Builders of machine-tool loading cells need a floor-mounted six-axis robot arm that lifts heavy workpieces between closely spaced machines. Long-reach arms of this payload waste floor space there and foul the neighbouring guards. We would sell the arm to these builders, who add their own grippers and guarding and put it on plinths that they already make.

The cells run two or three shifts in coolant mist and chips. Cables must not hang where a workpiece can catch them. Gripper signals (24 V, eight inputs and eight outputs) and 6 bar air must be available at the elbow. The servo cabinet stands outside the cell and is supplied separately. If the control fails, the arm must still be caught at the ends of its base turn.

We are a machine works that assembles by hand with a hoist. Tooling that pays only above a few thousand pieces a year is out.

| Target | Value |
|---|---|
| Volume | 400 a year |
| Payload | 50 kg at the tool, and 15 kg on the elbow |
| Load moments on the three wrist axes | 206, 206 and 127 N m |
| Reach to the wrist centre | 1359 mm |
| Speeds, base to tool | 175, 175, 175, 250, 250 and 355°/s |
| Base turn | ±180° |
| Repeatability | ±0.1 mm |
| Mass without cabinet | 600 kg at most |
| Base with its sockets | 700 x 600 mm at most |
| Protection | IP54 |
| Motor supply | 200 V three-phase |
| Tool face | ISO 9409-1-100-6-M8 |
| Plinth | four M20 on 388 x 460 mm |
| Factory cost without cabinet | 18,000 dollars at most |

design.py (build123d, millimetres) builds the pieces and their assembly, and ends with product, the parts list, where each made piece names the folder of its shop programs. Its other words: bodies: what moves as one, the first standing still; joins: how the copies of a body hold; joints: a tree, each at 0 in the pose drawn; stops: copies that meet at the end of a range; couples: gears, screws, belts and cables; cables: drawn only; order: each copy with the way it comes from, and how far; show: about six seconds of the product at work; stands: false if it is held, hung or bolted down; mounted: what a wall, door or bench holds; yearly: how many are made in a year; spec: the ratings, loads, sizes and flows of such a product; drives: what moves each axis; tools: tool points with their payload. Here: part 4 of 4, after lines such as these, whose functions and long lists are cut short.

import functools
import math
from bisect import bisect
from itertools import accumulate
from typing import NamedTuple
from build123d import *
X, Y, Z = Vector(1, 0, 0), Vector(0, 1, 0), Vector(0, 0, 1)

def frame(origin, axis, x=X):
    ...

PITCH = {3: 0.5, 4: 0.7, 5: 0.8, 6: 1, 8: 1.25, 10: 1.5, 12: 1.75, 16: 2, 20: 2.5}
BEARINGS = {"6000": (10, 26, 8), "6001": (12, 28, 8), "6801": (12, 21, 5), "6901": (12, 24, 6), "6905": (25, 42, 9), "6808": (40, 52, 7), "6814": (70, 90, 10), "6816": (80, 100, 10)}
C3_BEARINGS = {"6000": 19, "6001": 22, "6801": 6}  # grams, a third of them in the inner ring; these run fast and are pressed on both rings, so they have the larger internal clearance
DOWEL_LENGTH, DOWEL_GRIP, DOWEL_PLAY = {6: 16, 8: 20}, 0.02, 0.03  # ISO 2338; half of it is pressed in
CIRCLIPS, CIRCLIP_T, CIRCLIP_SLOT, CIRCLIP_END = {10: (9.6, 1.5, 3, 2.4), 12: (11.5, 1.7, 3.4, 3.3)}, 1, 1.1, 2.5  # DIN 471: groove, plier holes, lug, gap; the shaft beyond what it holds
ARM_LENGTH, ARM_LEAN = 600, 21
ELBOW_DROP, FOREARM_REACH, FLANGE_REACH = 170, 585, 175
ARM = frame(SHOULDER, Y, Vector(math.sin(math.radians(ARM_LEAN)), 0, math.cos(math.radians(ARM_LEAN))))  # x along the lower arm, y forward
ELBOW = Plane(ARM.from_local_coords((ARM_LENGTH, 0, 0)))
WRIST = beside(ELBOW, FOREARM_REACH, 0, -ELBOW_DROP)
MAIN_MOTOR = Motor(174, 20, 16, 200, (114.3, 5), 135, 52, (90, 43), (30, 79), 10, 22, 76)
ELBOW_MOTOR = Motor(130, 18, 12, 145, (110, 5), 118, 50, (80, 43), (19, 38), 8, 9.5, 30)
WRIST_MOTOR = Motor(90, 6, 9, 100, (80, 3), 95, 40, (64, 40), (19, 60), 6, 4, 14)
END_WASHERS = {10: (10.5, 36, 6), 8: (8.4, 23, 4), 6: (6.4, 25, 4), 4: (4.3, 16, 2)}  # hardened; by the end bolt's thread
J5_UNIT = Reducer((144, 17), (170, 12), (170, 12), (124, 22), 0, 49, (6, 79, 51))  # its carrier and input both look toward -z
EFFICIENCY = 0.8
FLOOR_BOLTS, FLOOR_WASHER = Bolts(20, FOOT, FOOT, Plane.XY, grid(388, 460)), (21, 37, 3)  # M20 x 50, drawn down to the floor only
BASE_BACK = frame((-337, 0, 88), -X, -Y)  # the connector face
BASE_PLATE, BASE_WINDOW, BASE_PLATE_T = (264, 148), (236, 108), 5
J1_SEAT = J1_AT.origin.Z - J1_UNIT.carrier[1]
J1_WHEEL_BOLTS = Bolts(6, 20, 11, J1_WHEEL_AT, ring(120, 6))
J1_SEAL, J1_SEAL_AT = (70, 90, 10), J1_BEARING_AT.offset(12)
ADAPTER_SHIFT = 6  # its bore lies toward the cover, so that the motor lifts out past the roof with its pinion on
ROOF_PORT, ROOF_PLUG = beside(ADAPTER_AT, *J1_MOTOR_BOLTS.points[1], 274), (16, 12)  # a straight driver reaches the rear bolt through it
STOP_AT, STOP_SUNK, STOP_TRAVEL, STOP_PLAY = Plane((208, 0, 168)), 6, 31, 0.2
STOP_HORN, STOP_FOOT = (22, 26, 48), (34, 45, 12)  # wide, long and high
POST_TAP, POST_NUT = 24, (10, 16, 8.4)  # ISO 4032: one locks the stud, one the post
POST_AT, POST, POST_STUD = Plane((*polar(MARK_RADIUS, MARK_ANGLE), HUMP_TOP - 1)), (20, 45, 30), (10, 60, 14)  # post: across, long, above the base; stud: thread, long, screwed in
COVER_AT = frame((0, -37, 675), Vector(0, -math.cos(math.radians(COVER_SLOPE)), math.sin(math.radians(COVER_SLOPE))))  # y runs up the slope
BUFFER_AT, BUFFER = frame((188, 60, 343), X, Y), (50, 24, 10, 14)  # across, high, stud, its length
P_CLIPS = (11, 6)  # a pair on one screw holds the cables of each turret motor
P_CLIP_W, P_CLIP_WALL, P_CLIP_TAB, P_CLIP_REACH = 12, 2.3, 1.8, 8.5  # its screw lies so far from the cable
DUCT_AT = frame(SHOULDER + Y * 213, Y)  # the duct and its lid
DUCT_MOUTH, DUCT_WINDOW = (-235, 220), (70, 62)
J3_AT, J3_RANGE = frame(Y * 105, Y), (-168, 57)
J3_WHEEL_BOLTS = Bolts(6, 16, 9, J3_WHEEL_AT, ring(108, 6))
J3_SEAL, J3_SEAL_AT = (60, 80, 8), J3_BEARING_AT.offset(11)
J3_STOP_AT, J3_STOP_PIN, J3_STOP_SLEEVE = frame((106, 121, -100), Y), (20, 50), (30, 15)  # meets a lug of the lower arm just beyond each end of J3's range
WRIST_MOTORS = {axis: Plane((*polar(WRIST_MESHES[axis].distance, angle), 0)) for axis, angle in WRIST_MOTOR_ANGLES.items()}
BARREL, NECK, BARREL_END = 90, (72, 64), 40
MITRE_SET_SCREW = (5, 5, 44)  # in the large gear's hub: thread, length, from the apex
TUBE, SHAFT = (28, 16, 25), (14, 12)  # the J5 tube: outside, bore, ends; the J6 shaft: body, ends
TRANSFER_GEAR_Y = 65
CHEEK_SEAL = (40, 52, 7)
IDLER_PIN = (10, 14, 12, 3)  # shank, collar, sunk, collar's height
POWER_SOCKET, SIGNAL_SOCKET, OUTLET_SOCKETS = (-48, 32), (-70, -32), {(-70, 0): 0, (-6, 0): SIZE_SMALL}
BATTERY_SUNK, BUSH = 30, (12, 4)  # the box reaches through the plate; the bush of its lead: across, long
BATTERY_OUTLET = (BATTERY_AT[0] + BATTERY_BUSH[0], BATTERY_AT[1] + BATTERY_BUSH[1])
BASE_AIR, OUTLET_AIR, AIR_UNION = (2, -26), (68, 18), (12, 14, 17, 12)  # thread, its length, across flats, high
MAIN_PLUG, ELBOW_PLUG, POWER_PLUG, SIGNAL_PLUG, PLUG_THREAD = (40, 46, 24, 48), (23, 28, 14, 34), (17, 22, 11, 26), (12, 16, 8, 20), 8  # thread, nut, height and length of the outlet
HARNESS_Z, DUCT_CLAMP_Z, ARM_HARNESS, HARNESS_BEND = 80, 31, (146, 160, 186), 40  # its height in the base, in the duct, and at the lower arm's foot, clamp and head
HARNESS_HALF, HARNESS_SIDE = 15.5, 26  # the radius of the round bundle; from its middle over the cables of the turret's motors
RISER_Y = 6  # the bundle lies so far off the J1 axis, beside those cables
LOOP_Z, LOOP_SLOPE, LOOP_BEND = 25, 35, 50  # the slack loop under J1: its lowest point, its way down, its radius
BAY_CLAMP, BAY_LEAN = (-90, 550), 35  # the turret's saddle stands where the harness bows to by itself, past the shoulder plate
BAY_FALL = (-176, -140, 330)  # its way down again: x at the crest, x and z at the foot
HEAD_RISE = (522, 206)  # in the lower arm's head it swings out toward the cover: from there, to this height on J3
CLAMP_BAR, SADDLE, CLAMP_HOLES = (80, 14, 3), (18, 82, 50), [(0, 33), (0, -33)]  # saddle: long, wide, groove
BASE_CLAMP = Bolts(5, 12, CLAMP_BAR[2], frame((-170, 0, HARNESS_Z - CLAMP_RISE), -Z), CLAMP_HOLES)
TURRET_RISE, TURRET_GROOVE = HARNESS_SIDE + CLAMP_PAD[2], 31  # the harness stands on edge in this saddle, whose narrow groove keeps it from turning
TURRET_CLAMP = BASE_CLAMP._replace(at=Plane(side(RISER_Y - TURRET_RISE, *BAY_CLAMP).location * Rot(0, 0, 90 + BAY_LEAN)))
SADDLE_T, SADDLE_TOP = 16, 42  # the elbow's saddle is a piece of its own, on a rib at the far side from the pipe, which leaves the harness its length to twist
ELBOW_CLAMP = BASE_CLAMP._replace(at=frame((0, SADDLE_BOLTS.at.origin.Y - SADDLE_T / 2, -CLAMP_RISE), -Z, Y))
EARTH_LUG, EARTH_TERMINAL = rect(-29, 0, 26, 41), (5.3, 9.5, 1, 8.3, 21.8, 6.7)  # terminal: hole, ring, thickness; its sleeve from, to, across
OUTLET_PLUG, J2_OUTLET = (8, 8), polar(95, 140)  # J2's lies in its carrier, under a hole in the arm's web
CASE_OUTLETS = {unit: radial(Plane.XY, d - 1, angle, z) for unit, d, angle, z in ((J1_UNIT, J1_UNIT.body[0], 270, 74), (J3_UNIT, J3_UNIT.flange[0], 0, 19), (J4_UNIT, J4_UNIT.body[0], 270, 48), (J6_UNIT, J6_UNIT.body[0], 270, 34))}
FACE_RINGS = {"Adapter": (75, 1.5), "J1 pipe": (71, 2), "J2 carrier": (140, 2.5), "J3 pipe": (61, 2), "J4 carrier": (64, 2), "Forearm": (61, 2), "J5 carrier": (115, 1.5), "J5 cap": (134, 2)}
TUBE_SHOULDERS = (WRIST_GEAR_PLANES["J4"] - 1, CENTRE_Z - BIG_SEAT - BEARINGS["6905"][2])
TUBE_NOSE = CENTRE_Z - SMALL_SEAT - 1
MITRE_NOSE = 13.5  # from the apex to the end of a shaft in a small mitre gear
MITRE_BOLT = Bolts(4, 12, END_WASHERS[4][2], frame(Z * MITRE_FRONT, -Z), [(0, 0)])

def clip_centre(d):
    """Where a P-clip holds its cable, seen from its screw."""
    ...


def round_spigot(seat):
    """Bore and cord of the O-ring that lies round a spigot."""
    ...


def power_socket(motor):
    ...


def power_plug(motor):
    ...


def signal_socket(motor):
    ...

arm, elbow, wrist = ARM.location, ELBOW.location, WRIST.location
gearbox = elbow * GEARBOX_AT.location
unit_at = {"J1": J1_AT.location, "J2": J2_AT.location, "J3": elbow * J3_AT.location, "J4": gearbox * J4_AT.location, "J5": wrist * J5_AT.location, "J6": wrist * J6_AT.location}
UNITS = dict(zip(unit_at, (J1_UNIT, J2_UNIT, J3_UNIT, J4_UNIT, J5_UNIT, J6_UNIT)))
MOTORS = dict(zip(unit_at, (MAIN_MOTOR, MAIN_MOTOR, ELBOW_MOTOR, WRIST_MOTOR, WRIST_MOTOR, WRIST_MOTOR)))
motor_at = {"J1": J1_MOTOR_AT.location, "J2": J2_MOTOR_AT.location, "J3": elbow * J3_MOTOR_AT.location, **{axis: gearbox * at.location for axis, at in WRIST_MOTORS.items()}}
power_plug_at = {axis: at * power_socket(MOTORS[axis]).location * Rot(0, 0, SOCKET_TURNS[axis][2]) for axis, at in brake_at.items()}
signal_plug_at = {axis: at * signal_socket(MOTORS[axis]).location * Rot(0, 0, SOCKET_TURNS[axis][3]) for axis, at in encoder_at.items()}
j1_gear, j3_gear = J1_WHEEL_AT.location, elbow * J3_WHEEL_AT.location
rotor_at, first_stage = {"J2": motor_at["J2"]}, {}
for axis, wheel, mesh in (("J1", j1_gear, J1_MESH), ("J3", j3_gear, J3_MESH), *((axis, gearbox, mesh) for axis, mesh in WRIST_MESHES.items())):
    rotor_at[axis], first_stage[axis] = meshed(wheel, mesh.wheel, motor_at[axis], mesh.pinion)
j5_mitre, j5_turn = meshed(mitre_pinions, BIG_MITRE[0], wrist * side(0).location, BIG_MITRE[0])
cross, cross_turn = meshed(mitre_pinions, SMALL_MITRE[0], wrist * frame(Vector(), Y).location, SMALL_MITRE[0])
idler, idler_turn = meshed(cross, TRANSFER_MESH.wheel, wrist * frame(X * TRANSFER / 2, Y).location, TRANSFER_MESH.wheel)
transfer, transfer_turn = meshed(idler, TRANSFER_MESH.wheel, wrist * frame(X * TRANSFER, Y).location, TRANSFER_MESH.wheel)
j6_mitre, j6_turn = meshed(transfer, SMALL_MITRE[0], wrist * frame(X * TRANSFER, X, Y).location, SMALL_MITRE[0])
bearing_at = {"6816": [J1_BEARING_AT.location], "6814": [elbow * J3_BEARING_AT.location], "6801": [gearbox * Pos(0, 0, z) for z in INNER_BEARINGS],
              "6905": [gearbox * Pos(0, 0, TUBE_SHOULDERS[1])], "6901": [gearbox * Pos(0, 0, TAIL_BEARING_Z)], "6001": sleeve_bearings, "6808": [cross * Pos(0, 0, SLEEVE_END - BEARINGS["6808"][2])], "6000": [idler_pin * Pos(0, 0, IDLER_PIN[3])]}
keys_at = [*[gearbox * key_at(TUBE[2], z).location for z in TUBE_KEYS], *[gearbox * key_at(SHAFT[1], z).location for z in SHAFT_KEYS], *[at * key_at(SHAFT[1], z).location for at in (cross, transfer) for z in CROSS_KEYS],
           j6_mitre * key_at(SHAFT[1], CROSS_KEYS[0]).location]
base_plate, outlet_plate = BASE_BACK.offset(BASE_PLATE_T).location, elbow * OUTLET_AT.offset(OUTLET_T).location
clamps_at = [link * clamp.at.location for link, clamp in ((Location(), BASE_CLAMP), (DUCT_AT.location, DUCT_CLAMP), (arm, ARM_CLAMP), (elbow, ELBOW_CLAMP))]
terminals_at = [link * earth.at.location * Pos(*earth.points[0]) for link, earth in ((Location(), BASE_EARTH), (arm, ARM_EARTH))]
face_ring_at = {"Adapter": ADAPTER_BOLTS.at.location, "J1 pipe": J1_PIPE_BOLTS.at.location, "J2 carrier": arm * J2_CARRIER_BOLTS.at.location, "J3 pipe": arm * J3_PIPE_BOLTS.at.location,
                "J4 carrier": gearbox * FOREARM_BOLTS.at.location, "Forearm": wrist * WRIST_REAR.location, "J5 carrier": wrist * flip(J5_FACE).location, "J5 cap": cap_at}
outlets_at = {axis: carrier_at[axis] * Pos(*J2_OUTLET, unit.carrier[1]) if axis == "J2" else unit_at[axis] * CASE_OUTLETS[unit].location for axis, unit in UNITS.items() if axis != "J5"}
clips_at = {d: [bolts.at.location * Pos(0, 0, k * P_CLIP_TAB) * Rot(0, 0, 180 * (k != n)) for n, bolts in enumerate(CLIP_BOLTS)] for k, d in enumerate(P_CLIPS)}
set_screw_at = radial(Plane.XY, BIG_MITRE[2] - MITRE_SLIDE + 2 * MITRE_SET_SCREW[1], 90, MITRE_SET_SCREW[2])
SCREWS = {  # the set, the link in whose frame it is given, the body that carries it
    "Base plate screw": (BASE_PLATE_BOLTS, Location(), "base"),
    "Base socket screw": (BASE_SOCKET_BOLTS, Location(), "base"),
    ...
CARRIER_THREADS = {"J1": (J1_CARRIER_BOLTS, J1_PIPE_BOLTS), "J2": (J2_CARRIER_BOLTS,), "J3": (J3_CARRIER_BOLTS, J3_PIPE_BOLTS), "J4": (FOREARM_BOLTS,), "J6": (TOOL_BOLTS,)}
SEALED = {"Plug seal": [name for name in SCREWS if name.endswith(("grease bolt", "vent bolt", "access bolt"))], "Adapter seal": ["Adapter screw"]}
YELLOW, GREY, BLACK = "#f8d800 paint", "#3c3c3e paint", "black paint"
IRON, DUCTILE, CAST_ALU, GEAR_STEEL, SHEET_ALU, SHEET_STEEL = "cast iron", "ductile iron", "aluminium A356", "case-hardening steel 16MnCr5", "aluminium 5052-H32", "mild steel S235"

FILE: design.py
MADE = {
    "Base": (IRON, GREY), "Turret": (DUCTILE, YELLOW), "Lower arm": (DUCTILE, YELLOW),
    **{name: (CAST_ALU, YELLOW) for name in ("Shoulder cover", "Cable duct", "Elbow housing", "Wrist motor cover", "Wrist gearbox", "Forearm", "Wrist body", "Swing housing")},
    **{name: (SHEET_ALU, YELLOW) for name in ("Duct lid", "Arm hatch", "Arm cover", "Elbow side cover", "Wrist cover")},
    "Base plate": (SHEET_STEEL, GREY), "Outlet plate": (SHEET_STEEL, YELLOW), "Zero plate": (SHEET_STEEL, GREY), "Clamp bar": (SHEET_STEEL, "zinc steel"),
    "Elbow gasket": ("rubber NBR", "#e0c400 rubber"), "Wrist gasket": ("rubber NBR", "black rubber"),
    **{name: (GEAR_STEEL, "steel") for name in ("J1 pinion", "J1 centre gear", "J3 pinion", "J3 centre gear", "J4 pinion", "J5 pinion", "J6 pinion", "J4 gear", "J5 gear", "J6 gear", "Transfer gear", "Idler gear")},
    **{name: ("alloy steel 42CrMo4", "steel") for name in ("J5 shaft", "J6 shaft", "Cross shaft", "Bearing sleeve", "Idler pin")},
    "J1 pipe": ("steel C45", "steel"), "J3 pipe": ("steel C45", "steel"), "Bearing spacer": ("aluminium 6061-T6", "aluminium"),
    "J1 motor adapter": ("aluminium 6061-T6", "aluminium"), "Harness saddle": ("aluminium 6061-T6", "aluminium"), "J5 cap": ("aluminium 6061-T6", BLACK), "Tool flange": ("steel C45", "blackened steel"),
    "Trailing stop": ("alloy steel 42CrMo4", YELLOW), "Stop housing": ("steel C45", YELLOW), "Stop dog": ("structural steel S355", "blackened steel"), "Zero post": ("free-cutting steel 11SMnPb30", GREY),
}


def folder(name):
    return name.lower().replace(" ", "_")


def thread(male, d, pitch, start, end):
    return {"male": male, "d": d, "pitch": pitch, "from": list(start), "to": list(end)}


def tapped_holes(bolts, top, depth):
    return [thread(False, bolts.m, PITCH[bolts.m], (x, y, top), (x, y, top - depth)) for x, y in bolts.points]


def bought(name, material, finish, grams, threads=()):
    return {"bought": name, "material": material, "finish": finish, "grams": grams, **({"threads": list(threads)} if threads else {})}


def plug_pitch(sizes):
    return 1.5 if sizes == MAIN_PLUG else 1


def plug_part(name, sizes, finish, grams):
    return bought(f"keyed elbow plug M{sizes[0]}, {name}", "zinc", finish, grams, [thread(False, sizes[0], plug_pitch(sizes), (0, 0, 0), (0, 0, -PLUG_THREAD))])


def tapped_at(at, d, pitch, depth):
    return thread(False, d, pitch, at.origin, at.offset(-depth).origin)


def motor_parts(title, name, motor, grams):
    socket = lambda at, plug: [thread(True, plug[0], plug_pitch(plug), at.origin, at.offset(-PLUG_THREAD).origin)]
    end = motor.shaft[1]
    return {f"{title} stator": bought(name, "steel", BLACK, 0.58 * grams), f"{title} rotor": bought(name, "steel", "steel", 0.24 * grams, [thread(False, motor.end_thread, PITCH[motor.end_thread], (0, 0, end), (0, 0, end - 3 * motor.end_thread))]),
            f"{title} brake": bought(name, "steel", "blackened steel", 0.15 * grams, socket(power_socket(motor), power_plug(motor))), f"{title} encoder": bought(name, "plastic", "#c8201e plastic", 0.03 * grams, socket(signal_socket(motor), SIGNAL_PLUG)),
            f"{title} O-ring": {"bought": "ORING {}x{}".format(*round_spigot(motor.spigot[0]))}}


REDUCER_THRUSTS = {"J1": 29, "J2": 19, "J3": 12, "J4": 9, "J5": 4, "J6": 3}
REDUCER_MOMENTS = {"J1": 8820, "J2": 3920, "J3": 2450, "J4": 980, "J5": 880, "J6": 780}  # on their main bearings, and twice that in an emergency stop; J4 carries 1760 then


def reducer_parts(axis, kind, case_grams, carrier_grams, input_grams, finish="blackened steel"):
    unit = UNITS[axis]
    name = f"{kind} cycloidal reducer with main bearings and seal, {unit.flange[0]} mm, ratio {unit.ratio}, thrust {REDUCER_THRUSTS[axis]} kN, tilting moment {REDUCER_MOMENTS[axis]} N m"
    flange = {"J1": [thread(False, 6, 1, (x, -y, -14), (x, -y, -4)) for x, y in J1_WHEEL_BOLTS.points], "J3": [thread(False, 6, 1, (x, -y, -29), (x, -y, -19)) for x, y in J3_WHEEL_BOLTS.points],
              "J6": [tapped_at(frame(Z * MITRE_NOSE, -Z), MITRE_BOLT.m, PITCH[MITRE_BOLT.m], 3 * MITRE_BOLT.m)]}
    outlet = lambda at: [tapped_at(at, OUTLET_PLUG[0], 1, OUTLET_PLUG[1] + 1)]
    return {f"{axis} reducer case": bought(name, "steel", finish, case_grams, outlet(CASE_OUTLETS[unit]) if unit in CASE_OUTLETS else ()), f"{axis} reducer input": bought(name, "steel", "steel", input_grams, flange.get(axis, ())),
            f"{axis} reducer carrier": bought(name, "steel", "blackened steel", carrier_grams, [t for bolts in CARRIER_THREADS.get(axis, ()) for t in tapped_holes(bolts, unit.carrier[1], bolts.reach + 4)] + outlet(Plane((*J2_OUTLET, unit.carrier[1]))) * (axis == "J2")),
            f"{axis} O-ring": {"bought": "ORING {}x{}".format(*round_spigot(unit.spigot[0]))}}


def bearing_part(name, part):
    d, outside, wide = BEARINGS[name]
    if name == "6901":
        return {"bought": f"BEARING {name}"}
    if name in C3_BEARINGS:
        return bought(f"deep groove ball bearing {name} C3, {d} x {outside} x {wide}", "steel", "steel", round(C3_BEARINGS[name] * (1 if part == "inner" else 2) / 3))
    return bought(f"sealed deep groove ball bearing {name}, {d} x {outside} x {wide}", "steel", "steel", round(0.0023 * (outside ** 2 - d ** 2) * wide))


def lip_seal(sizes):
    return bought("rotary shaft seal {} x {} x {}, type A, nbr".format(*sizes), "rubber", "black rubber", round(0.0017 * (sizes[1] ** 2 - sizes[0] ** 2) * sizes[2]))


PIECES = {
    **{name: {"folder": folder(name), "material": material, "finish": finish} for name, (material, finish) in MADE.items()},
    **{name: {"bought": f"ISO4762 M{bolts.m}x{bolts.length}", "finish": YELLOW if name in ("Gearbox bolt", "J3 vent bolt") else "blackened steel"} for name, (bolts, _, _) in SCREWS.items()},
    **{f"Bearing {name} {part}": bearing_part(name, part) for name in bearing_at for part in ("inner", "outer")},
    **motor_parts("Main motor", "AC servo motor 200 V 4.5 kW 22 N m 4200 rpm, IP65, thermal protector, 24 V brake 35 N m, absolute encoder", MAIN_MOTOR, 23000),
    **motor_parts("Elbow motor", "AC servo motor 200 V 2 kW 9.5 N m 5000 rpm, IP65, thermal protector, 24 V brake 12 N m, absolute encoder", ELBOW_MOTOR, 10000),
    **motor_parts("Wrist motor", "AC servo motor 200 V 1.2 kW 4 N m 5000 rpm, IP65, thermal protector, 24 V brake 6 N m, absolute encoder", WRIST_MOTOR, 4500),
    **reducer_parts("J1", "hollow", 27000, 29000, 1550), **reducer_parts("J2", "solid", 10700, 26500, 700), **reducer_parts("J3", "hollow", 4200, 8800, 1300),
    **reducer_parts("J4", "hollow", 3000, 5500, 400), **reducer_parts("J5", "solid", 1250, 2800, 200, "steel"), **reducer_parts("J6", "solid", 1500, 2500, 55),
    **{f"{name} O-ring": {"bought": "ORING {}x{}".format(*size)} for name, size in FACE_RINGS.items()},
    "Plug seal": bought("bonded seal M8, 8.7 x 14 x 1, nitrile, 400 bar", "zinc steel", "zinc steel", 0.55), "Adapter seal": bought("bonded seal M6, 6.7 x 11 x 1, nitrile, 400 bar", "zinc steel", "zinc steel", 0.35),
    "Small shim": bought("shim ring 12 x 18 x 0.5, steel, DIN 988", "steel", "steel", 0.55), "Large shim": bought("shim ring 25 x 35 x 0.5, steel, DIN 988", "steel", "steel", 1.8), "Spacer shim": bought("shim ring 30 x 42 x 1, steel, DIN 988", "steel", "steel", 5.3),
    "Clamp pad": bought("self-adhesive sponge rubber strip 14 x 10, 48 long", "foam", "black rubber", 2), "Earth terminal": bought("insulated earth ring lug M5, for 4 mm2", "copper", "tin", 1.6),
    "Turret clamp pad": bought("self-adhesive sponge rubber strip 14 x 10, 30 long", "foam", "black rubber", 1.3),
    "Anchor screw": bought("floor anchor screw M20, socket head, 12.9", "steel", "blackened steel", 160), "Anchor washer": {"bought": f"ISO7089 M{FLOOR_BOLTS.m}", "finish": "blackened steel"},
    "J1 pipe seal": lip_seal(J1_SEAL), "J3 pipe seal": lip_seal(J3_SEAL), "Wrist seal": lip_seal(CHEEK_SEAL),
    "J2 V-ring": bought("V-ring seal V-100A, for a shaft of 98 to 105, nbr", "rubber", "black rubber", 14),
    "Outlet plug": bought("taper screw plug DIN906 M8x1, steel, hexagon socket 4", "steel", "blackened steel", 2.5, [thread(True, OUTLET_PLUG[0], 1, (0, 0, 0), (0, 0, -OUTLET_PLUG[1]))]),
    "Roof plug": {"bought": "ISO4026 M{}x{}".format(*ROOF_PLUG), "finish": YELLOW}, "Mitre set screw": {"bought": "ISO4026 M{}x{}".format(*MITRE_SET_SCREW), "finish": "blackened steel"},
    **{name: {**bought(f"shaft circlip DIN 471 {d} x {CIRCLIP_T}, groove {CIRCLIPS[d][0]} x {CIRCLIP_SLOT}", "spring steel", "blackened spring steel", grams), "flexible": True}
       for name, d, grams in (("Shaft circlip", SHAFT[1], 0.5), ("Idler circlip", IDLER_PIN[0], 0.43))},
    **{name: bought(f"cable clip DIN 3016 form D for a {d} mm cable, steel band {P_CLIP_W} wide with rubber lining, 5.3 hole", "zinc steel", "zinc steel", grams) for name, d, grams in zip(("Large clip", "Small clip"), P_CLIPS, (7, 5))},
    "Large mitre gear": bought("mitre gear, module 2, 26 teeth, hardened and lapped, bore 25 P7 with keyway, hub tapped M5", "steel", "steel", 175, [tapped_at(set_screw_at, MITRE_SET_SCREW[0], PITCH[MITRE_SET_SCREW[0]], MITRE_SET_SCREW[1])]),
    "Small mitre gear": bought("mitre gear, module 2, 16 teeth, hardened and lapped, bore 12 P7 with keyway", "steel", "steel", 45),
    "Key": bought("parallel key DIN6885 A 4 x 4 x 10, steel C45", "steel", "steel", 1.2),
    "J3 pinion washer": bought("thick washer DIN 6340 M8, 8.4 x 23 x 4", "steel", "blackened steel", 11),
    **{name: bought("hardened shaft end washer {} x {} x {}, 45 HRC".format(*END_WASHERS[m]), "steel", "blackened steel", grams) for name, m, grams in (("J1 pinion washer", 10, 44), ("Wrist pinion washer", 6, 14), ("Mitre washer", 4, 3))},
    "Large dowel": {"bought": f"ISO2338 8x{DOWEL_LENGTH[8]}"}, "Small dowel": {"bought": f"ISO2338 6x{DOWEL_LENGTH[6]}"},
    "Post stud": {"bought": "ROD M{}x{}".format(*POST_STUD), "finish": "blackened steel"}, "Post nut": {"bought": f"ISO4032 M{POST_STUD[0]}", "finish": "blackened steel"},
    "J2 buffer": bought("polyurethane buffer 50 x 24, 92 Shore A, with stud M10, 30 kN", "rubber", "black rubber", 90, [thread(True, BUFFER[2], PITCH[BUFFER[2]], (0, 0, 0), (0, 0, -BUFFER[3]))]),
    "J3 stop pin": {"bought": "ISO2338 {}x{}".format(*J3_STOP_PIN)}, "J3 stop sleeve": bought("polyurethane buffer sleeve for a {} mm pin, {} x {}, 92 Shore A".format(J3_STOP_PIN[0], *J3_STOP_SLEEVE), "rubber", "black rubber", 7),
    "Power socket": bought("heavy-duty connector socket with lever and cap, size 24B, modules of 6 x 70 A, 3 x 40 A and 24 x 16 A, earth contact, 500 V", "aluminium", "grey paint", 480),
    "Signal socket": bought("heavy-duty connector socket with lever and cap, size 6B, modules of 50 poles, 50 V 4 A", "aluminium", "grey paint", 220),
    "Tool socket": bought("heavy-duty connector socket with lever and cap, size 6B, 24 poles, 24 V 10 A", "aluminium", "#b4aeb2 paint", 200),
    "Small tool socket": bought("heavy-duty connector socket with lever and cap, 43 x 64, 12 poles, 24 V 10 A", "aluminium", "#6c6c78 paint", 160),
    "Battery box": bought("battery box with screwed lid, four 1.5 V D cells, 0.5 A fuse, blocking diode and lead, 6 V", "plastic", "black plastic", 700),
    "Air union": bought("push-in bulkhead union, 6 mm tube, M12 x 1", "brass", "nickel", 22, [thread(True, AIR_UNION[0], 1, (0, 0, 0), (0, 0, -AIR_UNION[1]))]),
    "Union nut": bought("panel nut M12 x 1", "brass", "nickel", 5, [thread(False, AIR_UNION[0], 1, (0, 0, 0), (0, 0, 4))]),
    "Main power plug": plug_part("6 poles, power, earth and brake, 630 V 75 A", MAIN_PLUG, "nickel", 420), "Elbow power plug": plug_part("6 poles, power, earth and brake, 630 V 30 A", ELBOW_PLUG, "nickel", 130),
    "Power plug": plug_part("6 poles, power, earth and brake, 630 V 14 A", POWER_PLUG, "nickel", 60), "Encoder plug": plug_part("8 poles, shielded, 30 V 2 A", SIGNAL_PLUG, "black plastic", 25),
}


for name, mouth, way in (("Base", POST_AT.origin, -Z), ("Zero post", Vector(), Z)):
    PIECES[name]["threads"] = [thread(False, POST_STUD[0], PITCH[POST_STUD[0]], mouth, mouth + way * POST_TAP)]


def one(*names):
    return [name if name.rpartition("-")[2].isdigit() else f"{name}-1" for name in names]


def every(name):
    return [f"{name}-{k + 1}" for k in range(len(SCREWS[name][0].points))]


MOTOR_COPIES = {"J1": ("Main motor", 1), "J2": ("Main motor", 2), "J3": ("Elbow motor", 1), "J4": ("Wrist motor", 1), "J5": ("Wrist motor", 2), "J6": ("Wrist motor", 3)}
END_WASHER_COPIES = {"J1": "J1 pinion washer-1", "J3": "J3 pinion washer-1", "J4": "Wrist pinion washer-1", "J5": "Wrist pinion washer-2", "J6": "Wrist pinion washer-3"}


def motor_copies(axis, *parts):
    return ["{} {part}-{}".format(*MOTOR_COPIES[axis], part=part) for part in parts]


def plug_copies(axis):
    number = int(axis[1])
    return f"Main power plug-{number}" if number <= 2 else "Elbow power plug-1" if number == 3 else f"Power plug-{number - 3}", f"Encoder plug-{number}"


def seals_under(name):
    """The bonded seals under a set of screws."""
    return [f"{kind}-{k + 1}" for kind, sets in SEALED.items() for k, owner in enumerate(owner for owner in sets for _ in SCREWS[owner][0].points) if owner == name]


def motor_fixed(*axes):
    return [name for axis in axes for name in (*motor_copies(axis, "stator", "brake", "encoder", "O-ring"), *plug_copies(axis))]


BODIES = {
    "base": [],
    "trailing stop": one("Trailing stop"),
    "turret": one("Turret", "J1 reducer case", "J1 O-ring", "J1 pipe seal", "Bearing 6816 outer", "Stop dog", "Zero plate", "J2 buffer-1", "J2 buffer-2", "J1 motor adapter", "Adapter O-ring", "J2 reducer case", "J2 O-ring",
                  "Shoulder cover", "Cable duct", "Duct lid", "Clamp bar-2", "Clamp pad-2", "Clamp bar-5", "Turret clamp pad", "Roof plug", "Outlet plug-1", "Large clip-1", "Large clip-2", "Small clip-1", "Small clip-2") + motor_fixed("J1", "J2"),
    "lower arm": one("Lower arm", "J2 reducer carrier", "J3 reducer carrier", "J3 pipe", "Arm hatch", "Arm cover", "Clamp bar-3", "Clamp pad-3", "Earth terminal-2", "J2 carrier O-ring", "J3 pipe O-ring", "J2 V-ring", "Outlet plug-2"),
    "elbow": one("Elbow housing", "J3 reducer case", "J3 O-ring", "J3 pipe seal", "Bearing 6814 outer", "Elbow gasket", "Elbow side cover", "Outlet plate", "Tool socket", "Small tool socket", "Air union-2", "Union nut-2",
                 "Wrist motor cover", "Wrist gearbox", "Bearing 6901 outer", "J4 reducer case", "J4 O-ring", "Harness saddle", "Clamp bar-4", "Clamp pad-4", "J3 stop pin", "J3 stop sleeve", "Outlet plug-3", "Outlet plug-4") + motor_fixed("J3", "J4", "J5", "J6"),
    "forearm": one("Forearm", "J4 reducer carrier", "Wrist body", "Bearing spacer", "Bearing 6905 outer", "J5 reducer carrier", "Bearing sleeve-1", "Bearing 6001 outer-1", "Bearing 6001 outer-2", "Bearing 6808 inner",
                   "Spacer shim", "J4 carrier O-ring", "Forearm O-ring", "J5 carrier O-ring"),
    "swing": one("Swing housing", "J5 reducer case", "J5 O-ring", "J5 cap", "J5 cap O-ring", "Wrist seal", "Bearing 6808 outer", "Bearing sleeve-2", "Bearing 6001 outer-3", "Bearing 6001 outer-4", "Idler pin", "Bearing 6000 inner",
                 "Idler circlip", "Wrist gasket", "Wrist cover", "J6 reducer case", "J6 O-ring", "Outlet plug-5"),
    "flange": one("Tool flange", "J6 reducer carrier"),
    "J1 gear": one("J1 reducer input", "J1 centre gear", "Bearing 6816 inner"),
    "J3 gear": one("J3 reducer input", "J3 centre gear", "Bearing 6814 inner"),
    "J4 gear": one("J4 reducer input", "J4 gear"),
    "J5 input": one("J5 reducer input", "Large mitre gear-2"),
    "J5 shaft": one("J5 shaft", "J5 gear", "Bearing 6905 inner", "Bearing 6801 outer-1", "Bearing 6801 outer-2", "Bearing 6801 outer-3"),
    "J6 input": one("J6 reducer input"),
    "transfer shaft": one("Cross shaft-2", "Small mitre gear-3", "Bearing 6001 inner-3", "Bearing 6001 inner-4"),
    "idler": one("Idler gear", "Bearing 6000 outer"),
    "cross shaft": one("Cross shaft-1", "Small mitre gear-2", "Bearing 6001 inner-1", "Bearing 6001 inner-2"),
    "J6 shaft": one("J6 shaft", "J6 gear", "Bearing 6901 inner", "Bearing 6801 inner-1", "Bearing 6801 inner-2", "Bearing 6801 inner-3"),
    "J2 rotor": one("J2 reducer input") + motor_copies("J2", "rotor"),
    **{f"{axis} rotor": one(f"{axis} pinion", washer) + motor_copies(axis, "rotor") for axis, washer in END_WASHER_COPIES.items()},
}
SLID_ON = {  # what goes on the wrist's shafts by hand; the rest of these bodies is pressed on
    "J5 shaft": one("Large shim", "Large mitre gear-1", "Mitre set screw", "Key-1", "Key-2"), "J6 shaft": one("Small shim-1", "Small mitre gear-1", "Mitre washer-1", "Key-3", "Key-4"),
    "cross shaft": one("Small shim-2", "Transfer gear-1", "Shaft circlip-1", "Key-5", "Key-6"), "transfer shaft": one("Small shim-3", "Transfer gear-2", "Shaft circlip-2", "Key-7", "Key-8"),
    "J6 input": one("Small shim-4", "Small mitre gear-4", "Mitre washer-2", "Key-9")}

PINNED = {  # each dowel, and the piece that it is pressed into
    **{f"{'Large' if k < 3 else 'Small'} dowel-{2 * (k % 3) + n}": f"{axis} reducer {part}-1" for k, axis in enumerate(UNITS) for n, part in ((1, "case"), (2, "carrier"))},
    "Small dowel-7": "Elbow housing-1", "Small dowel-8": "Elbow housing-1", "Small dowel-9": "Forearm-1", "Small dowel-10": "Turret-1"}
for dowel, host in PINNED.items():
    next((copies for copies in BODIES.values() if host in copies), BODIES["base"]).append(dowel)

PRESSED = [
    *PINNED.items(), ("Stop dog", "Turret"), ("J1 pipe seal", "Turret"), ("Bearing 6816 inner", "J1 reducer input"), ("J2 V-ring", "Lower arm"),
    ("J3 pipe seal", "Elbow housing"), ("Bearing 6814 inner", "J3 reducer input"), ("J3 stop pin", "Elbow housing"), ("J3 stop sleeve", "J3 stop pin"), ("J4 gear", "J4 reducer input"),
    ("Bearing sleeve-1", "Wrist body"), ("Bearing 6808 inner", "Bearing sleeve-1"),
    *[(name, "Swing housing") for name in ("Wrist seal", "Bearing 6808 outer", "Bearing sleeve-2", "Idler pin")], ("Bearing 6000 inner", "Idler pin"), ("Bearing 6000 outer", "Idler gear"),
    ("Large mitre gear-2", "J5 reducer input"), *[(f"Bearing 6001 outer-{k + 1}", f"Bearing sleeve-{k // 2 + 1}") for k in range(4)],
    *[(name, BODIES[shaft][0]) for shaft in SLID_ON for name in BODIES[shaft][1:]],
]
CLIPPED = [("Shaft circlip-1", "Cross shaft-1"), ("Shaft circlip-2", "Cross shaft-2"), ("Idler circlip", "Idler pin")]
for shaft, copies in SLID_ON.items():
    BODIES[shaft] += copies
for name, (_, _, carrier) in SCREWS.items():
    BODIES[carrier] += every(name) + seals_under(name)


def axis_of(place):
    return Plane(place).z_dir


def hinge(name, on, moves, place, **more):
    return {"name": name, "type": "hinge", "on": on, "moves": moves, "at": list(place.position), "axis": [round(v, 6) for v in axis_of(place)], **more}


def couple(follows, drive, ratio, follower, driver, **more):
    return {"follows": follows, "drive": drive, "ratio": ratio, "between": one(follower, driver), **more}


def reduced(follows, axis, sense=1):
    return couple(follows, axis, sense * UNITS[axis].ratio, f"{axis} reducer input", f"{axis} reducer carrier", unit=True)


J5_CASE_OUTPUT = 1 - 1 / J5_UNIT.ratio  # the case turns, and the mitre gears sit on the side of the carrier
RATIOS = {axis: UNITS[axis].ratio * abs(first_stage.get(axis, 1)) * (J5_CASE_OUTPUT if axis == "J5" else 1) for axis in UNITS}
SPEEDS = {"J1": 175, "J2": 175, "J3": 175, "J4": 250, "J5": 250, "J6": 355}
REDUCER_PEAKS = {"J1": 4900, "J2": 6000, "J3": 2450, "J4": 660, "J5": 600, "J6": 400}


def put(names, way, travel=150):
    return {"put": one(*names) if isinstance(names, list) else one(names), "from": [round(v, 6) for v in way], "travel": travel}


def first(*names):
    return {"put": one(*names)}


def drive_in(*names):
    """A step for each set of screws, from the side of its heads; their seals go first."""
    return [put(copies, axis_of(SCREWS[name][1] * SCREWS[name][0].at.location), SCREWS[name][0].length + 4) for name in names for copies in (seals_under(name), every(name)) if copies]


def by_way_of(name, *moves):
    return {"put": one(name), "path": [[round(v, 4) for v in move] for move in moves]}


def slip_in(name, *then):
    """Screws that something overhangs: each comes from the side, and then goes in."""
    bolts, link, _ = SCREWS[name]
    at = Plane(link * bolts.at.location)
    aside = lambda x, y: at.x_dir * math.copysign(36, x) if then else (at.x_dir * x + at.y_dir * y) * 2
    return [by_way_of(copy, at.z_dir * (bolts.length + 1), aside(*point), *then) for copy, point in zip(every(name), bolts.points)]


def group(name, steps, way, travel):
    return [{"group": name, "steps": steps}, {"put": [f"@{name}"], "from": [round(v, 6) for v in way], "travel": travel}]


def rings(name, number=1):
    return [f"Bearing {name} inner-{number}", f"Bearing {name} outer-{number}"]


def ring_in(name, travel=20):
    return put(f"{name} O-ring", axis_of(face_ring_at[name]), travel)


def reducer_steps(axis, parts=("case", "carrier", "input")):
    way, (case_pin, carrier_pin) = axis_of(unit_at[axis]), (dowel for dowel, host in PINNED.items() if host.startswith(axis))
    plug = [put(f"Outlet plug-{k + 1}", axis_of(at), 12) for k, (owner, at) in enumerate(outlets_at.items()) if owner == axis]
    return [first(*[f"{axis} reducer {part}" for part in parts]), put(f"{axis} O-ring", -way, 120), put(case_pin, -way, 40), put(carrier_pin, -way if axis == "J5" else way, 40), *plug]


def hollow_reducer_steps(axis, bearing):
    """The input stands on the press table while its bearing is pressed on by the inner ring, and only then goes into the reducer."""
    way = axis_of(unit_at[axis])
    bench = [first(f"{axis} reducer input"), put(f"{axis} centre gear", -way), *drive_in(f"{axis} gear screw"), put(rings(bearing), -way, 30)]
    return [*reducer_steps(axis, ("case", "carrier")), *group(f"{axis} input", bench, -way, 60), ring_in(f"{axis} pipe"), put(f"{axis} pipe", way, 200), *drive_in(f"{axis} pipe screw")]


def motor_steps(axis):
    return [first(*motor_copies(axis, "stator", "rotor", "brake", "encoder")), put(motor_copies(axis, "O-ring"), axis_of(motor_at[axis]), 80)]


def pinion_steps(axis):
    way = axis_of(motor_at[axis])
    return [put(f"{axis} pinion", way, 120), put(END_WASHER_COPIES[axis], way, 40), *drive_in(f"{axis} pinion bolt")]


def plugs_in(axis, *then):
    return [by_way_of(name, axis_of(places[axis]) * (PLUG_THREAD + 0.3), *then) for name, places in zip(plug_copies(axis), (power_plug_at, signal_plug_at))]


def clamp_on(number, way, travel, pad=None):
    """A bar with its pad."""
    return group(f"clamp {number}", [first(f"Clamp bar-{number}"), put(pad or f"Clamp pad-{number}", -way, 20)], way, travel)


def key_in(number):
    return put(f"Key-{number}", axis_of(keys_at[number - 1]), 10)


def cartridge(k):
    """A bearing sleeve with its shaft and mitre gear, pressed together at the bench. A tube backs the first bearing's inner ring; the second is pressed on by both rings."""
    return [first(f"Bearing sleeve-{k}"), put(rings("6001", 2 * k), Y, 20), put(f"Cross shaft-{k}", Y, 80), put(rings("6001", 2 * k - 1), -Y, 30),
            put(f"Small shim-{k + 1}", -Y, 30), key_in(2 * k + 3), key_in(2 * k + 4), put(f"Small mitre gear-{k + 1}", -Y, 30)]


ANCHORS = [f"Anchor {part}-{k + 1}" for part in ("washer", "screw") for k in range(len(FLOOR_BOLTS.points))]
# The harness is drawn in before the clamp bars are tightened, and the grease goes in before the plugs are; neither is a step here
ORDER = [
    first("Base"), *clamp_on(1, -Z, 70), put("Earth terminal-1", -Z, 70), *drive_in("Base clamp screw", "Base earth screw"),
    put("Post stud", Z), put("Post nut-1", Z), put("Post nut-2", Z), put("Zero post", Z), put("Trailing stop", Z), put("Stop housing", Z), *drive_in("Stop housing bolt", "Near pad screw", "Far pad screw", "Corner screw"),
    *group("turret", [
        first("Turret"), put("Stop dog", -Z), put("Small dowel-10", Z, 30), put("J1 pipe seal", -Z),
        *group("J1 reducer", hollow_reducer_steps("J1", "6816"), -Z, 120),
        *drive_in("J1 case bolt"), put("Zero plate", -Z), *drive_in("Zero plate screw", "J1 grease bolt", "J1 vent bolt", "J2 grease bolt"), put("J2 buffer-1", X), put("J2 buffer-2", Z)], Z, 200),

    *drive_in("J1 carrier bolt"), *clamp_on(5, -Y, 250, "Turret clamp pad"), *drive_in("Turret clamp screw"),
    put(["Large clip-1", "Large clip-2"], -Y, 250), put(["Small clip-1", "Small clip-2"], -Y, 250), *drive_in("J1 clip screw", "J2 clip screw"),
    by_way_of("Adapter O-ring", Z * 30, -Y * 300), by_way_of("J1 motor adapter", Z * 30, -Y * 300), *drive_in("Adapter screw"),
    {"group": "J1 motor", "steps": motor_steps("J1") + pinion_steps("J1")}, {"put": ["@J1 motor"], "path": [[0, 0, 26], [0, 0.5 - 2 * ADAPTER_SHIFT, 0], [0, 0, 61], [0, -9.5, 0], [0, 0, 13], [0, -8, 0], [0, 0, 6], [0, -300, 0]]}, *slip_in("J1 motor bolt", -Y * 300), put("Roof plug", Z, 30),
    *group("J2 reducer", [*reducer_steps("J2", ("case", "carrier")), ring_in("J2 carrier")], Y, 150), *drive_in("J2 case bolt"),
    *group("J2 motor", [*motor_steps("J2"), put("J2 reducer input", Y), *drive_in("J2 input bolt")], -Y, 300), *drive_in("J2 motor bolt"), *plugs_in("J1", -Y * 250), *plugs_in("J2", -Y * 250),
    put("Lower arm", Y), *drive_in("J2 carrier bolt"), put("J2 V-ring", Y, 30),
    *group("elbow", [
        first("Elbow housing"), put("J3 stop pin", Y), put("J3 stop sleeve", Y), put("J3 pipe seal", Y),
        *group("J3 reducer", hollow_reducer_steps("J3", "6814"), Y, 120),
        *drive_in("J3 case bolt", "J3 grease bolt", "J3 vent bolt", "Elbow pad screw"), *group("J3 motor", motor_steps("J3") + pinion_steps("J3"), -Y, 300), *drive_in("J3 motor bolt")], -Y, 120),
    *drive_in("J3 carrier bolt"), put(["Small dowel-7", "Small dowel-8"], X, 30),
    *group("gearbox", [
        first("Wrist gearbox"), *[step for axis in WRIST_MOTORS for step in group(f"{axis} motor", motor_steps(axis) + pinion_steps(axis), -X, 100)], *drive_in("Wrist motor bolt", "Gearbox grease bolt")], X, 220),
    *drive_in("Gearbox bolt"), *plugs_in("J6", -X * 75, -Z * 160), *plugs_in("J5", -Z * 120), *plugs_in("J4", Z * 80, -Y * 200), *plugs_in("J3", -Y * 200),
    *group("drive shafts", [
        first("J6 shaft"), put(rings("6801", 1), -X, 50), key_in(3), put("J6 gear", -X, 50), put(rings("6901"), -X, 20),
        *group("J5 shaft", [first("J5 shaft"), key_in(1), put("J5 gear", -X, 50)], X, 450), put(rings("6801", 2), X, 50), put(rings("6801", 3), X, 50)], X, 120),
    *group("J4 reducer", [*reducer_steps("J4", ("case", "carrier")), *group("J4 input", [first("J4 reducer input"), put("J4 gear", -X)], -X, 60), ring_in("J4 carrier")], X, 450), *drive_in("J4 case bolt"),
    put("Forearm", X, 400), *slip_in("Forearm bolt"), put("Small dowel-9", X, 30), put("Spacer shim", X, 200), put("Bearing spacer", X, 200), put(rings("6905"), X, 60),
    put("Large shim", X, 60), put("Small shim-1", X, 30), key_in(2), key_in(4), put("Forearm O-ring", X, 200), put("Wrist body", X, 200), *slip_in("Wrist body bolt"),
    by_way_of("Large mitre gear-1", X * 37.5, -Y * 120), put("Mitre set screw", -Z, 40), by_way_of("Small mitre gear-1", X * 20, -Y * 120), by_way_of("Mitre washer-1", X * 5, -Y * 120), by_way_of("J6 shaft screw", X * 13, -Y * 120),
    *drive_in("Lower access bolt", "Front access bolt"),
    *group("swing", [first("Swing housing"), put("Wrist seal", -Y, 20), put("Idler pin", Y)], X, 200),
    *group("J5 reducer", [*reducer_steps("J5", ("case", "carrier")), *group("J5 input", [first("J5 reducer input"), put("Large mitre gear-2", Y)], Y, 60), ring_in("J5 carrier"), ring_in("J5 cap")], -Y, 100), *drive_in("J5 carrier bolt"), put("J5 cap", -Y), *drive_in("J5 case bolt", "Wrist grease bolt", "Wrist vent bolt", "J6 grease bolt"),
    *group("cross shaft", cartridge(1), Y, 100), put(rings("6808"), Y), *group("transfer shaft", cartridge(2), Y, 100), put(["Transfer gear-1", "Transfer gear-2"], Y), put(["Shaft circlip-1", "Shaft circlip-2"], Y, 20),
    *group("idler", [first("Idler gear"), put(rings("6000"), Y)], Y, 50), put("Idler circlip", Y, 20), put("Wrist gasket", Y), put("Wrist cover", Y), *drive_in("Wrist cover screw"),
    *group("J6 reducer", [*reducer_steps("J6"), put("Small shim-4", -X, 30), key_in(9), put("Small mitre gear-4", -X), put("Mitre washer-2", -X, 20), *drive_in("J6 input screw")], X, 60), *drive_in("J6 case bolt"), put("Tool flange", X), *drive_in("Tool flange screw"),
    put("Cable duct", Y), *clamp_on(2, Y, 60), *clamp_on(3, Y, 60), by_way_of("Earth terminal-2", Y * 3.5, ARM.x_dir * 8, Y * 60), *drive_in("Duct screw", "Duct clamp screw", "Arm clamp screw", "Arm earth screw"),
    *group("elbow clamp", [first("Harness saddle"), *clamp_on(4, -Z, 30), *drive_in("Elbow clamp screw")], -Y, 240), *drive_in("Saddle screw"),
    put("Arm hatch", Y), put("Arm cover", Y), *drive_in("Hatch screw", "Arm cover screw"), put("Duct lid", Y), *drive_in("Duct lid screw"),
    *group("base plate", [first("Base plate"), put(["Power socket", "Signal socket", "Battery box", "Air union-1"], -X), put("Union nut-1", X), *drive_in("Base socket screw")], -X, 100), *drive_in("Base plate screw"),
    *group("outlet plate", [first("Outlet plate"), put(["Tool socket", "Small tool socket", "Air union-2"], X), put("Union nut-2", -X), *drive_in("Outlet socket screw")], X, 40), *drive_in("Outlet plate screw"),
    put("Elbow gasket", -Y), put("Elbow side cover", -Y), *drive_in("Side cover screw"), put("Wrist motor cover", -Z, 80), *drive_in("Motor cover rear screw", "Motor cover front screw"),
    put("Shoulder cover", COVER_AT.z_dir, 300), *drive_in("Shoulder cover screw"),
    put(ANCHORS[:4], Z, 200), put(ANCHORS[4:], Z, 200),
]


def rounded(corners, wide=-Y):
    """Stations (body, point, way, across) along the bends of a line through the corners (body, point, radius); `across` follows the bends without twist."""
    stations = []
    for before, (body, corner, radius), after in zip(corners, corners[1:], corners[2:]):
        u, v = (Vector(corner) - Vector(before[1])).normalized(), (Vector(after[1]) - Vector(corner)).normalized()
        normal, angle = u.cross(v).normalized(), u.get_angle(v)
        centre, steps = Vector(corner) - u * radius * math.tan(math.radians(angle / 2)) + normal.cross(u) * radius, math.ceil(angle / 35)
        for k in range(steps + 1):
            way, across = (w.rotate(Axis(Vector(), normal), angle * k / steps) for w in (u, wide))
            stations.append((body, centre - normal.cross(way) * radius, way, across))
        wide = across
    return stations


def in_elbow(*point):
    return ELBOW.from_local_coords(point)


def outlet(place, plug):
    """Where a cable enters a plug, and the way from there back along the cable."""
    return Plane(place).from_local_coords((plug[3], 0, plug[2])), Plane(place).x_dir


MOUTH = DUCT_AT.from_local_coords((*DUCT_MOUTH, DUCT_CLAMP_Z))
LOOP_CORNER = Vector(0, RISER_Y, LOOP_Z + LOOP_BEND * (1 - math.tan(math.radians(45 + LOOP_SLOPE / 2))))
LOOP_START = Vector((LOOP_CORNER.Z - HARNESS_Z) / math.tan(math.radians(LOOP_SLOPE)), RISER_Y, HARNESS_Z)
IN_SADDLE = TURRET_CLAMP.at.offset(-TURRET_RISE)
CREST = IN_SADDLE.from_local_coords((SADDLE[0] / 2 + HARNESS_BEND * math.tan(math.radians(45 - BAY_LEAN / 2)), 0))
TRUNK = [("base", Vector(BASE_CLAMP.at.origin.X - 30, RISER_Y, HARNESS_Z), X, -Y)]
TRUNK += rounded([TRUNK[0][:2], ("base", LOOP_START, LOOP_BEND), ("base", LOOP_CORNER, LOOP_BEND), ("base", (0, RISER_Y, J1_SEAT))])
TURRET_BRANCH = len(TRUNK) + 1  # the stations up to the turret's saddle; from the loop to there the harness hangs free through the J1 pipe
TRUNK += rounded([
    ("turret", IN_SADDLE.origin), ("turret", CREST, HARNESS_BEND), ("turret", (BAY_FALL[0], RISER_Y, CREST.Z), HARNESS_BEND), ("turret", (BAY_FALL[1], RISER_Y, BAY_FALL[2]), HARNESS_BEND),
    ("turret", (MOUTH.X, 122, MOUTH.Z), 60), ("turret", MOUTH, HARNESS_BEND),
    ("turret", DUCT_AT.offset(DUCT_CLAMP_Z).origin, HARNESS_BEND), ("lower arm", ARM.offset(ARM_HARNESS[0]).origin, HARNESS_BEND),
    *[("lower arm", ARM.from_local_coords((x, 0, z)), 120) for x, z in ((140, ARM_HARNESS[0]), (205, ARM_HARNESS[1]), (290, ARM_HARNESS[1]), (470, ARM_HARNESS[2]), (HEAD_RISE[0], ARM_HARNESS[2]))],
    ("lower arm", in_elbow(0, HEAD_RISE[1], 0), HARNESS_BEND), ("elbow", ELBOW.origin)])
J3_LAY = -sum(J3_RANGE) / 2  # the elbow stands so far from the middle of its range, where the harness has no twist
TRUNK.append(("elbow", in_elbow(0, ELBOW_CLAMP.at.origin.Y - SADDLE_T / 2, 0), -Y, TRUNK[-1][3].rotate(Axis.Y, J3_LAY)))


def strung(d, finish, stations):
    return {"d": d, "finish": finish, "through": [[body, [round(v, 2) for v in at], [round(v, 4) for v in way]] for body, at, way, *_ in stations]}


def laid(lie, stations):
    return [(body, at + wide * lie[0] + way.cross(wide) * lie[1], way) for body, at, way, wide in stations]


def cable(finish, start, run, end):
    """From `start` on the base plate along the harness, and by the corners of its run to its `end`. The turret's cables lie beside the bundle, and leave it beyond the turret's saddle."""
    d, lie, first_leg, corners, last_leg = run
    strand = laid(lie, TRUNK[:TURRET_BRANCH] if math.hypot(*lie) > HARNESS_HALF else TRUNK)
    (body, at, way), (tip, back) = strand[-1], end
    branch = rounded([(body, point, 3.4 * d) for point in (at, at + way * first_leg, *corners, tip + back * last_leg, tip)])
    return strung(d, finish, [("base", BASE_BACK.from_local_coords((*start, BASE_PLATE_T - 10)), X), *strand, *branch, (body, tip, -back)])


def through_clip(d, motor, above, below):
    """The two corners between which a cable comes down through its P-clip."""
    at = Plane(clips_at[d][motor]).from_local_coords(clip_centre(d))
    return [at + Z * above, at - Z * below]


POWER_PINS = [(POWER_SOCKET[0] + x, POWER_SOCKET[1] + y) for x, y in ((48, 6), (47, -9), (-49, -12), (-9, 12), (24, -12), (19, -2))]
SIGNAL_PINS = [(SIGNAL_SOCKET[0] + x, SIGNAL_SOCKET[1] + y) for x, y in ((21, -2), (21, -9), (21, 7), (-17, 14), (-21, -14), (-10, 14), (0, 4), (12, -13))]
POWER_RUNS = {  # diameter, place in the harness, first leg, corners, last leg
    "J1": (11, (20.5, -6), 34, [*through_clip(11, 0, 37, 51), (-151, -32, 448)], 33), "J2": (11, (20.5, 6), 37, [(-73, -34, 619), *through_clip(11, 1, 77, 39), (67, -88, 485)], 22),
    "J3": (9, (-11, 0.5), 35, [], 28), "J4": (8, (9.5, -6.5), 13, [in_elbow(-7, -180, -32), in_elbow(-2, -165, -68)], 32),
    "J5": (8, (-3, 4), 27, [in_elbow(6, -182, -39), in_elbow(11, -106, -83)], 60), "J6": (8, (3.5, -1), 34, [in_elbow(-34, -178, -48), in_elbow(2, 17, -76)], 26)}
SIGNAL_RUNS = {
    "J1": (6, (14, -12.5), 21, [*through_clip(6, 0, 22, 38), (-157, -48, 467), (-116, -64, 523)], 14),
    "J2": (6, (14, 12.5), 43, [(-49, -33, 593), (-11, -34, 579), *through_clip(6, 1, 19, 29), (44, -93, 511), (97, -220, 496)], 14),
    "J3": (6, (-9, -7.5), 16, [in_elbow(-28, -178, -7)], 11), "J4": (6, (-3, -12), 18, [in_elbow(-38, -171, -15), in_elbow(-47, -144, -35)], 13),
    "J5": (6, (-2.5, -5), 16, [in_elbow(-25, -174, -13), in_elbow(-48, -118, -82)], 11), "J6": (6, (4, -11.5), 16, [in_elbow(-27, -174, -36), in_elbow(-32, 8, -82)], 12)}
TOOL_RUNS = [(8, (11, 3), 16, [in_elbow(31, -182, -10), in_elbow(81, -144, 0)], 14), (8, (6, 9.5), 6, [in_elbow(22, -191, 2), in_elbow(55, -165, 16)], 19)]
AIR_RUN, EARTH_LIE = (6, (-6, 10.5), 23, [in_elbow(43, -168, 27), in_elbow(84, -16, 23)], 13), (0.5, 13.5)
BATTERY_PIN = (SIGNAL_SOCKET[0] + 22, SIGNAL_SOCKET[1] - 14)
BATTERY_LEAD = [BASE_BACK.from_local_coords((*at, BASE_PLATE_T - sunk)) for at, sunk in ((BATTERY_OUTLET, BATTERY_SUNK + BUSH[1]), (BATTERY_OUTLET, 2 * BATTERY_SUNK), (BATTERY_PIN, 2 * BATTERY_SUNK), (BATTERY_PIN, 10))]
EARTH_PINS = [BASE_BACK.from_local_coords((POWER_SOCKET[0] + x, POWER_SOCKET[1] + y, BASE_PLATE_T - 10)) for x, y in ((52, -2), (-5, 5))]
EARTH_ENDS = [(Plane(at).from_local_coords((-EARTH_TERMINAL[4], 0, EARTH_TERMINAL[5] / 2)), Plane(at).x_dir) for at in terminals_at]
ARM_BRANCH = next(k for k, (body, *_) in enumerate(TRUNK) if body == "lower arm") + 4  # the stations up to the foot of the lower arm
TOOL_ENDS = [(Plane(outlet_plate).from_local_coords((*at, -sunk)), -X) for at, sunk in (*((at, 10) for at in OUTLET_SOCKETS), (OUTLET_AIR, AIR_UNION[1]))]

# The controller stands in a cabinet of its own, with the amplifiers, the brake outputs and the stop circuit; its cables end at the two base sockets.
# Motor rail: 200 V three-phase from six amplifiers, through the power socket, behind the cabinet's breaker. Each amplifier limits its motor to the reducer's peak.
# J1 and J2: 4 x 4 mm2, 22 A, 55 A peak, 75 A plugs, 70 A socket contacts. J3: 4 x 2.5 mm2, 11 A, 27 A peak, 30 A plug. J4 to J6: 4 x 1.5 mm2, 6 A, 13 A peak, 14 A plugs. The cores have thin ETFE walls.
# Brake rail: 24 V, 4.5 A in all, on two more cores of each motor cable. The stop button opens the contactor of the amplifiers and drops the brakes.
# Encoder rail: 5 V, 0.3 A each, with a serial pair to its amplifier, through the signal socket; the battery box gives them 6 V, 0.1 mA while the controller is off.
# Tool rail: 24 V, 2 A, with eight inputs and eight outputs, from the signal socket to the two tool sockets on the elbow. Air: 6 bar from union to union.
# Earth: 4 mm2 from the power socket to a screw of its own in the base and in the lower arm; the fourth core of each motor cable earths its motor, and with it turret and elbow.
# The harness is a round bundle in a greased sleeve: PUR robot cable and air hose, rated for torsion of +/-360 degrees a metre, laid untwisted at the middle of each range.
# Across J1 it hangs free from the base's saddle, through its slack loop and the pipe, to the saddle high in the turret; across J3 from the lower arm's saddle to the elbow's far side.
# It is drawn without its sleeve, and without its slack across J2 and J3
CABLES = [
    *[cable("black rubber", pin, run, outlet(power_plug_at[axis], power_plug(MOTORS[axis]))) for pin, (axis, run) in zip(POWER_PINS, POWER_RUNS.items())],
    *[cable("green rubber", pin, run, outlet(signal_plug_at[axis], SIGNAL_PLUG)) for pin, (axis, run) in zip(SIGNAL_PINS, SIGNAL_RUNS.items())],
    *[cable("grey rubber", pin, run, end) for pin, run, end in zip(SIGNAL_PINS[6:], TOOL_RUNS, TOOL_ENDS)], cable("blue plastic", BASE_AIR, AIR_RUN, TOOL_ENDS[2]),
    strung(4, "red rubber", [("base", BATTERY_LEAD[0], X), *rounded([("base", point, 20) for point in BATTERY_LEAD]), ("base", BATTERY_LEAD[-1], -X)]),
    strung(4, "yellow plastic", [("base", EARTH_PINS[0], X), ("base", *EARTH_ENDS[0])]),
    strung(4, "yellow plastic", [("base", EARTH_PINS[1], X), *laid(EARTH_LIE, TRUNK[:ARM_BRANCH]), ("lower arm", *EARTH_ENDS[1])]),
]

product = {
    "name": "Six-axis industrial robot arm, 50 kg, short reach",
    "yearly": 400,
    "pieces": PIECES,
    "bodies": BODIES,
    "joins": [[*one(a, b), "press"] for a, b in PRESSED] + [[*one(a, b), "snap"] for a, b in CLIPPED] + [[f"Clamp pad-{k + 1}", f"Clamp bar-{k + 1}", "glue"] for k in range(len(clamps_at))]
    + [[*one("Turret clamp pad", "Clamp bar-5"), "glue"]],
    "joints": [
        hinge("J1", "base", "turret", j1_gear, range=[-180, 180]),
        hinge("J2", "turret", "lower arm", unit_at["J2"], range=[-57 - ARM_LEAN, 112 - ARM_LEAN]),
        hinge("J3", "lower arm", "elbow", unit_at["J3"], range=list(J3_RANGE)),
        hinge("J4", "elbow", "forearm", unit_at["J4"], range=[-360, 360]),
        hinge("J5", "forearm", "swing", wrist * frame(Vector(), Y).location, range=[-125, 125]),
        hinge("J6", "swing", "flange", unit_at["J6"], range=[-360, 360]),
        {"name": "trailing stop", "type": "slide", "on": "base", "moves": "trailing stop", "at": list(STOP_AT.origin + Z * STOP_FOOT[2] / 2), "axis": list(Y), "range": [-STOP_TRAVEL, STOP_TRAVEL]},
        hinge("J1 gear", "turret", "J1 gear", j1_gear), hinge("J3 gear", "elbow", "J3 gear", j3_gear), hinge("J4 gear", "elbow", "J4 gear", unit_at["J4"]),
        hinge("J5 input", "swing", "J5 input", j5_mitre), hinge("J5 shaft", "forearm", "J5 shaft", gearbox * Pos(0, 0, TUBE_SHOULDERS[1])),
        hinge("J6 input", "swing", "J6 input", j6_mitre), hinge("transfer shaft", "swing", "transfer shaft", transfer * Pos(0, 0, BARREL_END)), hinge("idler", "swing", "idler", idler * Pos(0, 0, TRANSFER_GEAR_Y)),
        hinge("cross shaft", "forearm", "cross shaft", cross * Pos(0, 0, BARREL_END)), hinge("J6 shaft", "forearm", "J6 shaft", gearbox * Pos(0, 0, TUBE_NOSE)),
        *[hinge(f"{axis} rotor", "turret" if axis in ("J1", "J2") else "elbow", f"{axis} rotor", at) for axis, at in rotor_at.items()],
    ],
    "stops": [{"joint": "trailing stop", "at": way * STOP_TRAVEL, "between": one("Trailing stop", "Stop housing")} for way in (1, -1)],
    # The wrist's drives run through one another: the controller also turns the J5 motor with J4, and the J6 motor with J4 and J5. Each couple names its main driver only
    # The large mitre gears run 1 : 1; their ratio here also takes out the turn of the J5 case, against which the input is counted
    "couples": [
        reduced("J1 gear", "J1", -1), couple("J1 rotor", "J1 gear", first_stage["J1"], "J1 pinion", "J1 centre gear"),
        reduced("J2 rotor", "J2"),
        reduced("J3 gear", "J3"), couple("J3 rotor", "J3 gear", first_stage["J3"], "J3 pinion", "J3 centre gear"),
        reduced("J4 gear", "J4", -1), couple("J4 rotor", "J4 gear", first_stage["J4"], "J4 pinion", "J4 gear"),
        reduced("J5 input", "J5"), couple("J5 shaft", "J5 input", -j5_turn * J5_CASE_OUTPUT, "Large mitre gear-1", "Large mitre gear-2"), couple("J5 rotor", "J5 shaft", first_stage["J5"], "J5 pinion", "J5 gear"),
        reduced("J6 input", "J6"), couple("transfer shaft", "J6 input", j6_turn, "Small mitre gear-3", "Small mitre gear-4"), couple("idler", "transfer shaft", transfer_turn, "Idler gear", "Transfer gear-2"),
        couple("cross shaft", "idler", idler_turn, "Transfer gear-1", "Idler gear"), couple("J6 shaft", "cross shaft", -cross_turn, "Small mitre gear-1", "Small mitre gear-2"), couple("J6 rotor", "J6 shaft", first_stage["J6"], "J6 pinion", "J6 gear"),
    ],
    # The peaks are the reducers', to which the amplifiers limit the motors. J6 turns with J4 as well as with J5
    "drives": [{"joint": axis, "by": motor_copies(axis, "stator", "rotor"), "rated": round(MOTORS[axis].rated * RATIOS[axis] * (EFFICIENCY - 0.1 * (axis in ("J5", "J6"))), -1), "peak": REDUCER_PEAKS[axis], "speed": SPEEDS[axis], "brake": True,
                **({"with": {"J5": "J4", "J6": "J5"}[axis]} if axis in ("J5", "J6") else {})} for axis in UNITS],
    "tools": [{"on": "Tool flange-1", "at": list(WRIST.origin + X * FLANGE_REACH), "payload_kg": 50}],
    "cables": CABLES,
    "order": ORDER,
    "show": [
        {"move": {"J1": -80, "J2": 28, "J3": -20, "J5": 82, "J6": 60}, "seconds": 1.5},
        {"move": {"J2": -25, "J3": -10, "J5": 60}, "seconds": 1},
        {"move": {"J1": 105, "J2": 5, "J3": -35, "J4": 180, "J5": -60, "J6": -150}, "seconds": 1.8},
        {"move": {"J2": 30, "J3": -25, "J5": -85}, "seconds": 0.8},
        {"move": {"J1": 0, "J2": 0, "J3": 0, "J4": 0, "J5": 0, "J6": 0}, "seconds": 1.5},
    ],
    "stands": False,
    "mounted": ["Base-1", *ANCHORS[4:]],
    "spec": {"grams": 545000, "mates": [["Tool flange-1", "PCD 100"]], "ip": 54, "volts": 200,
             "loads": [{"on": "Tool flange-1", "newtons": 490}, {"on": "Elbow housing-1", "newtons": 150}, *[{"joint": axis, "newton_metres": moment} for axis, moment in (("J4", 206), ("J5", 206), ("J6", 127))]]},
}
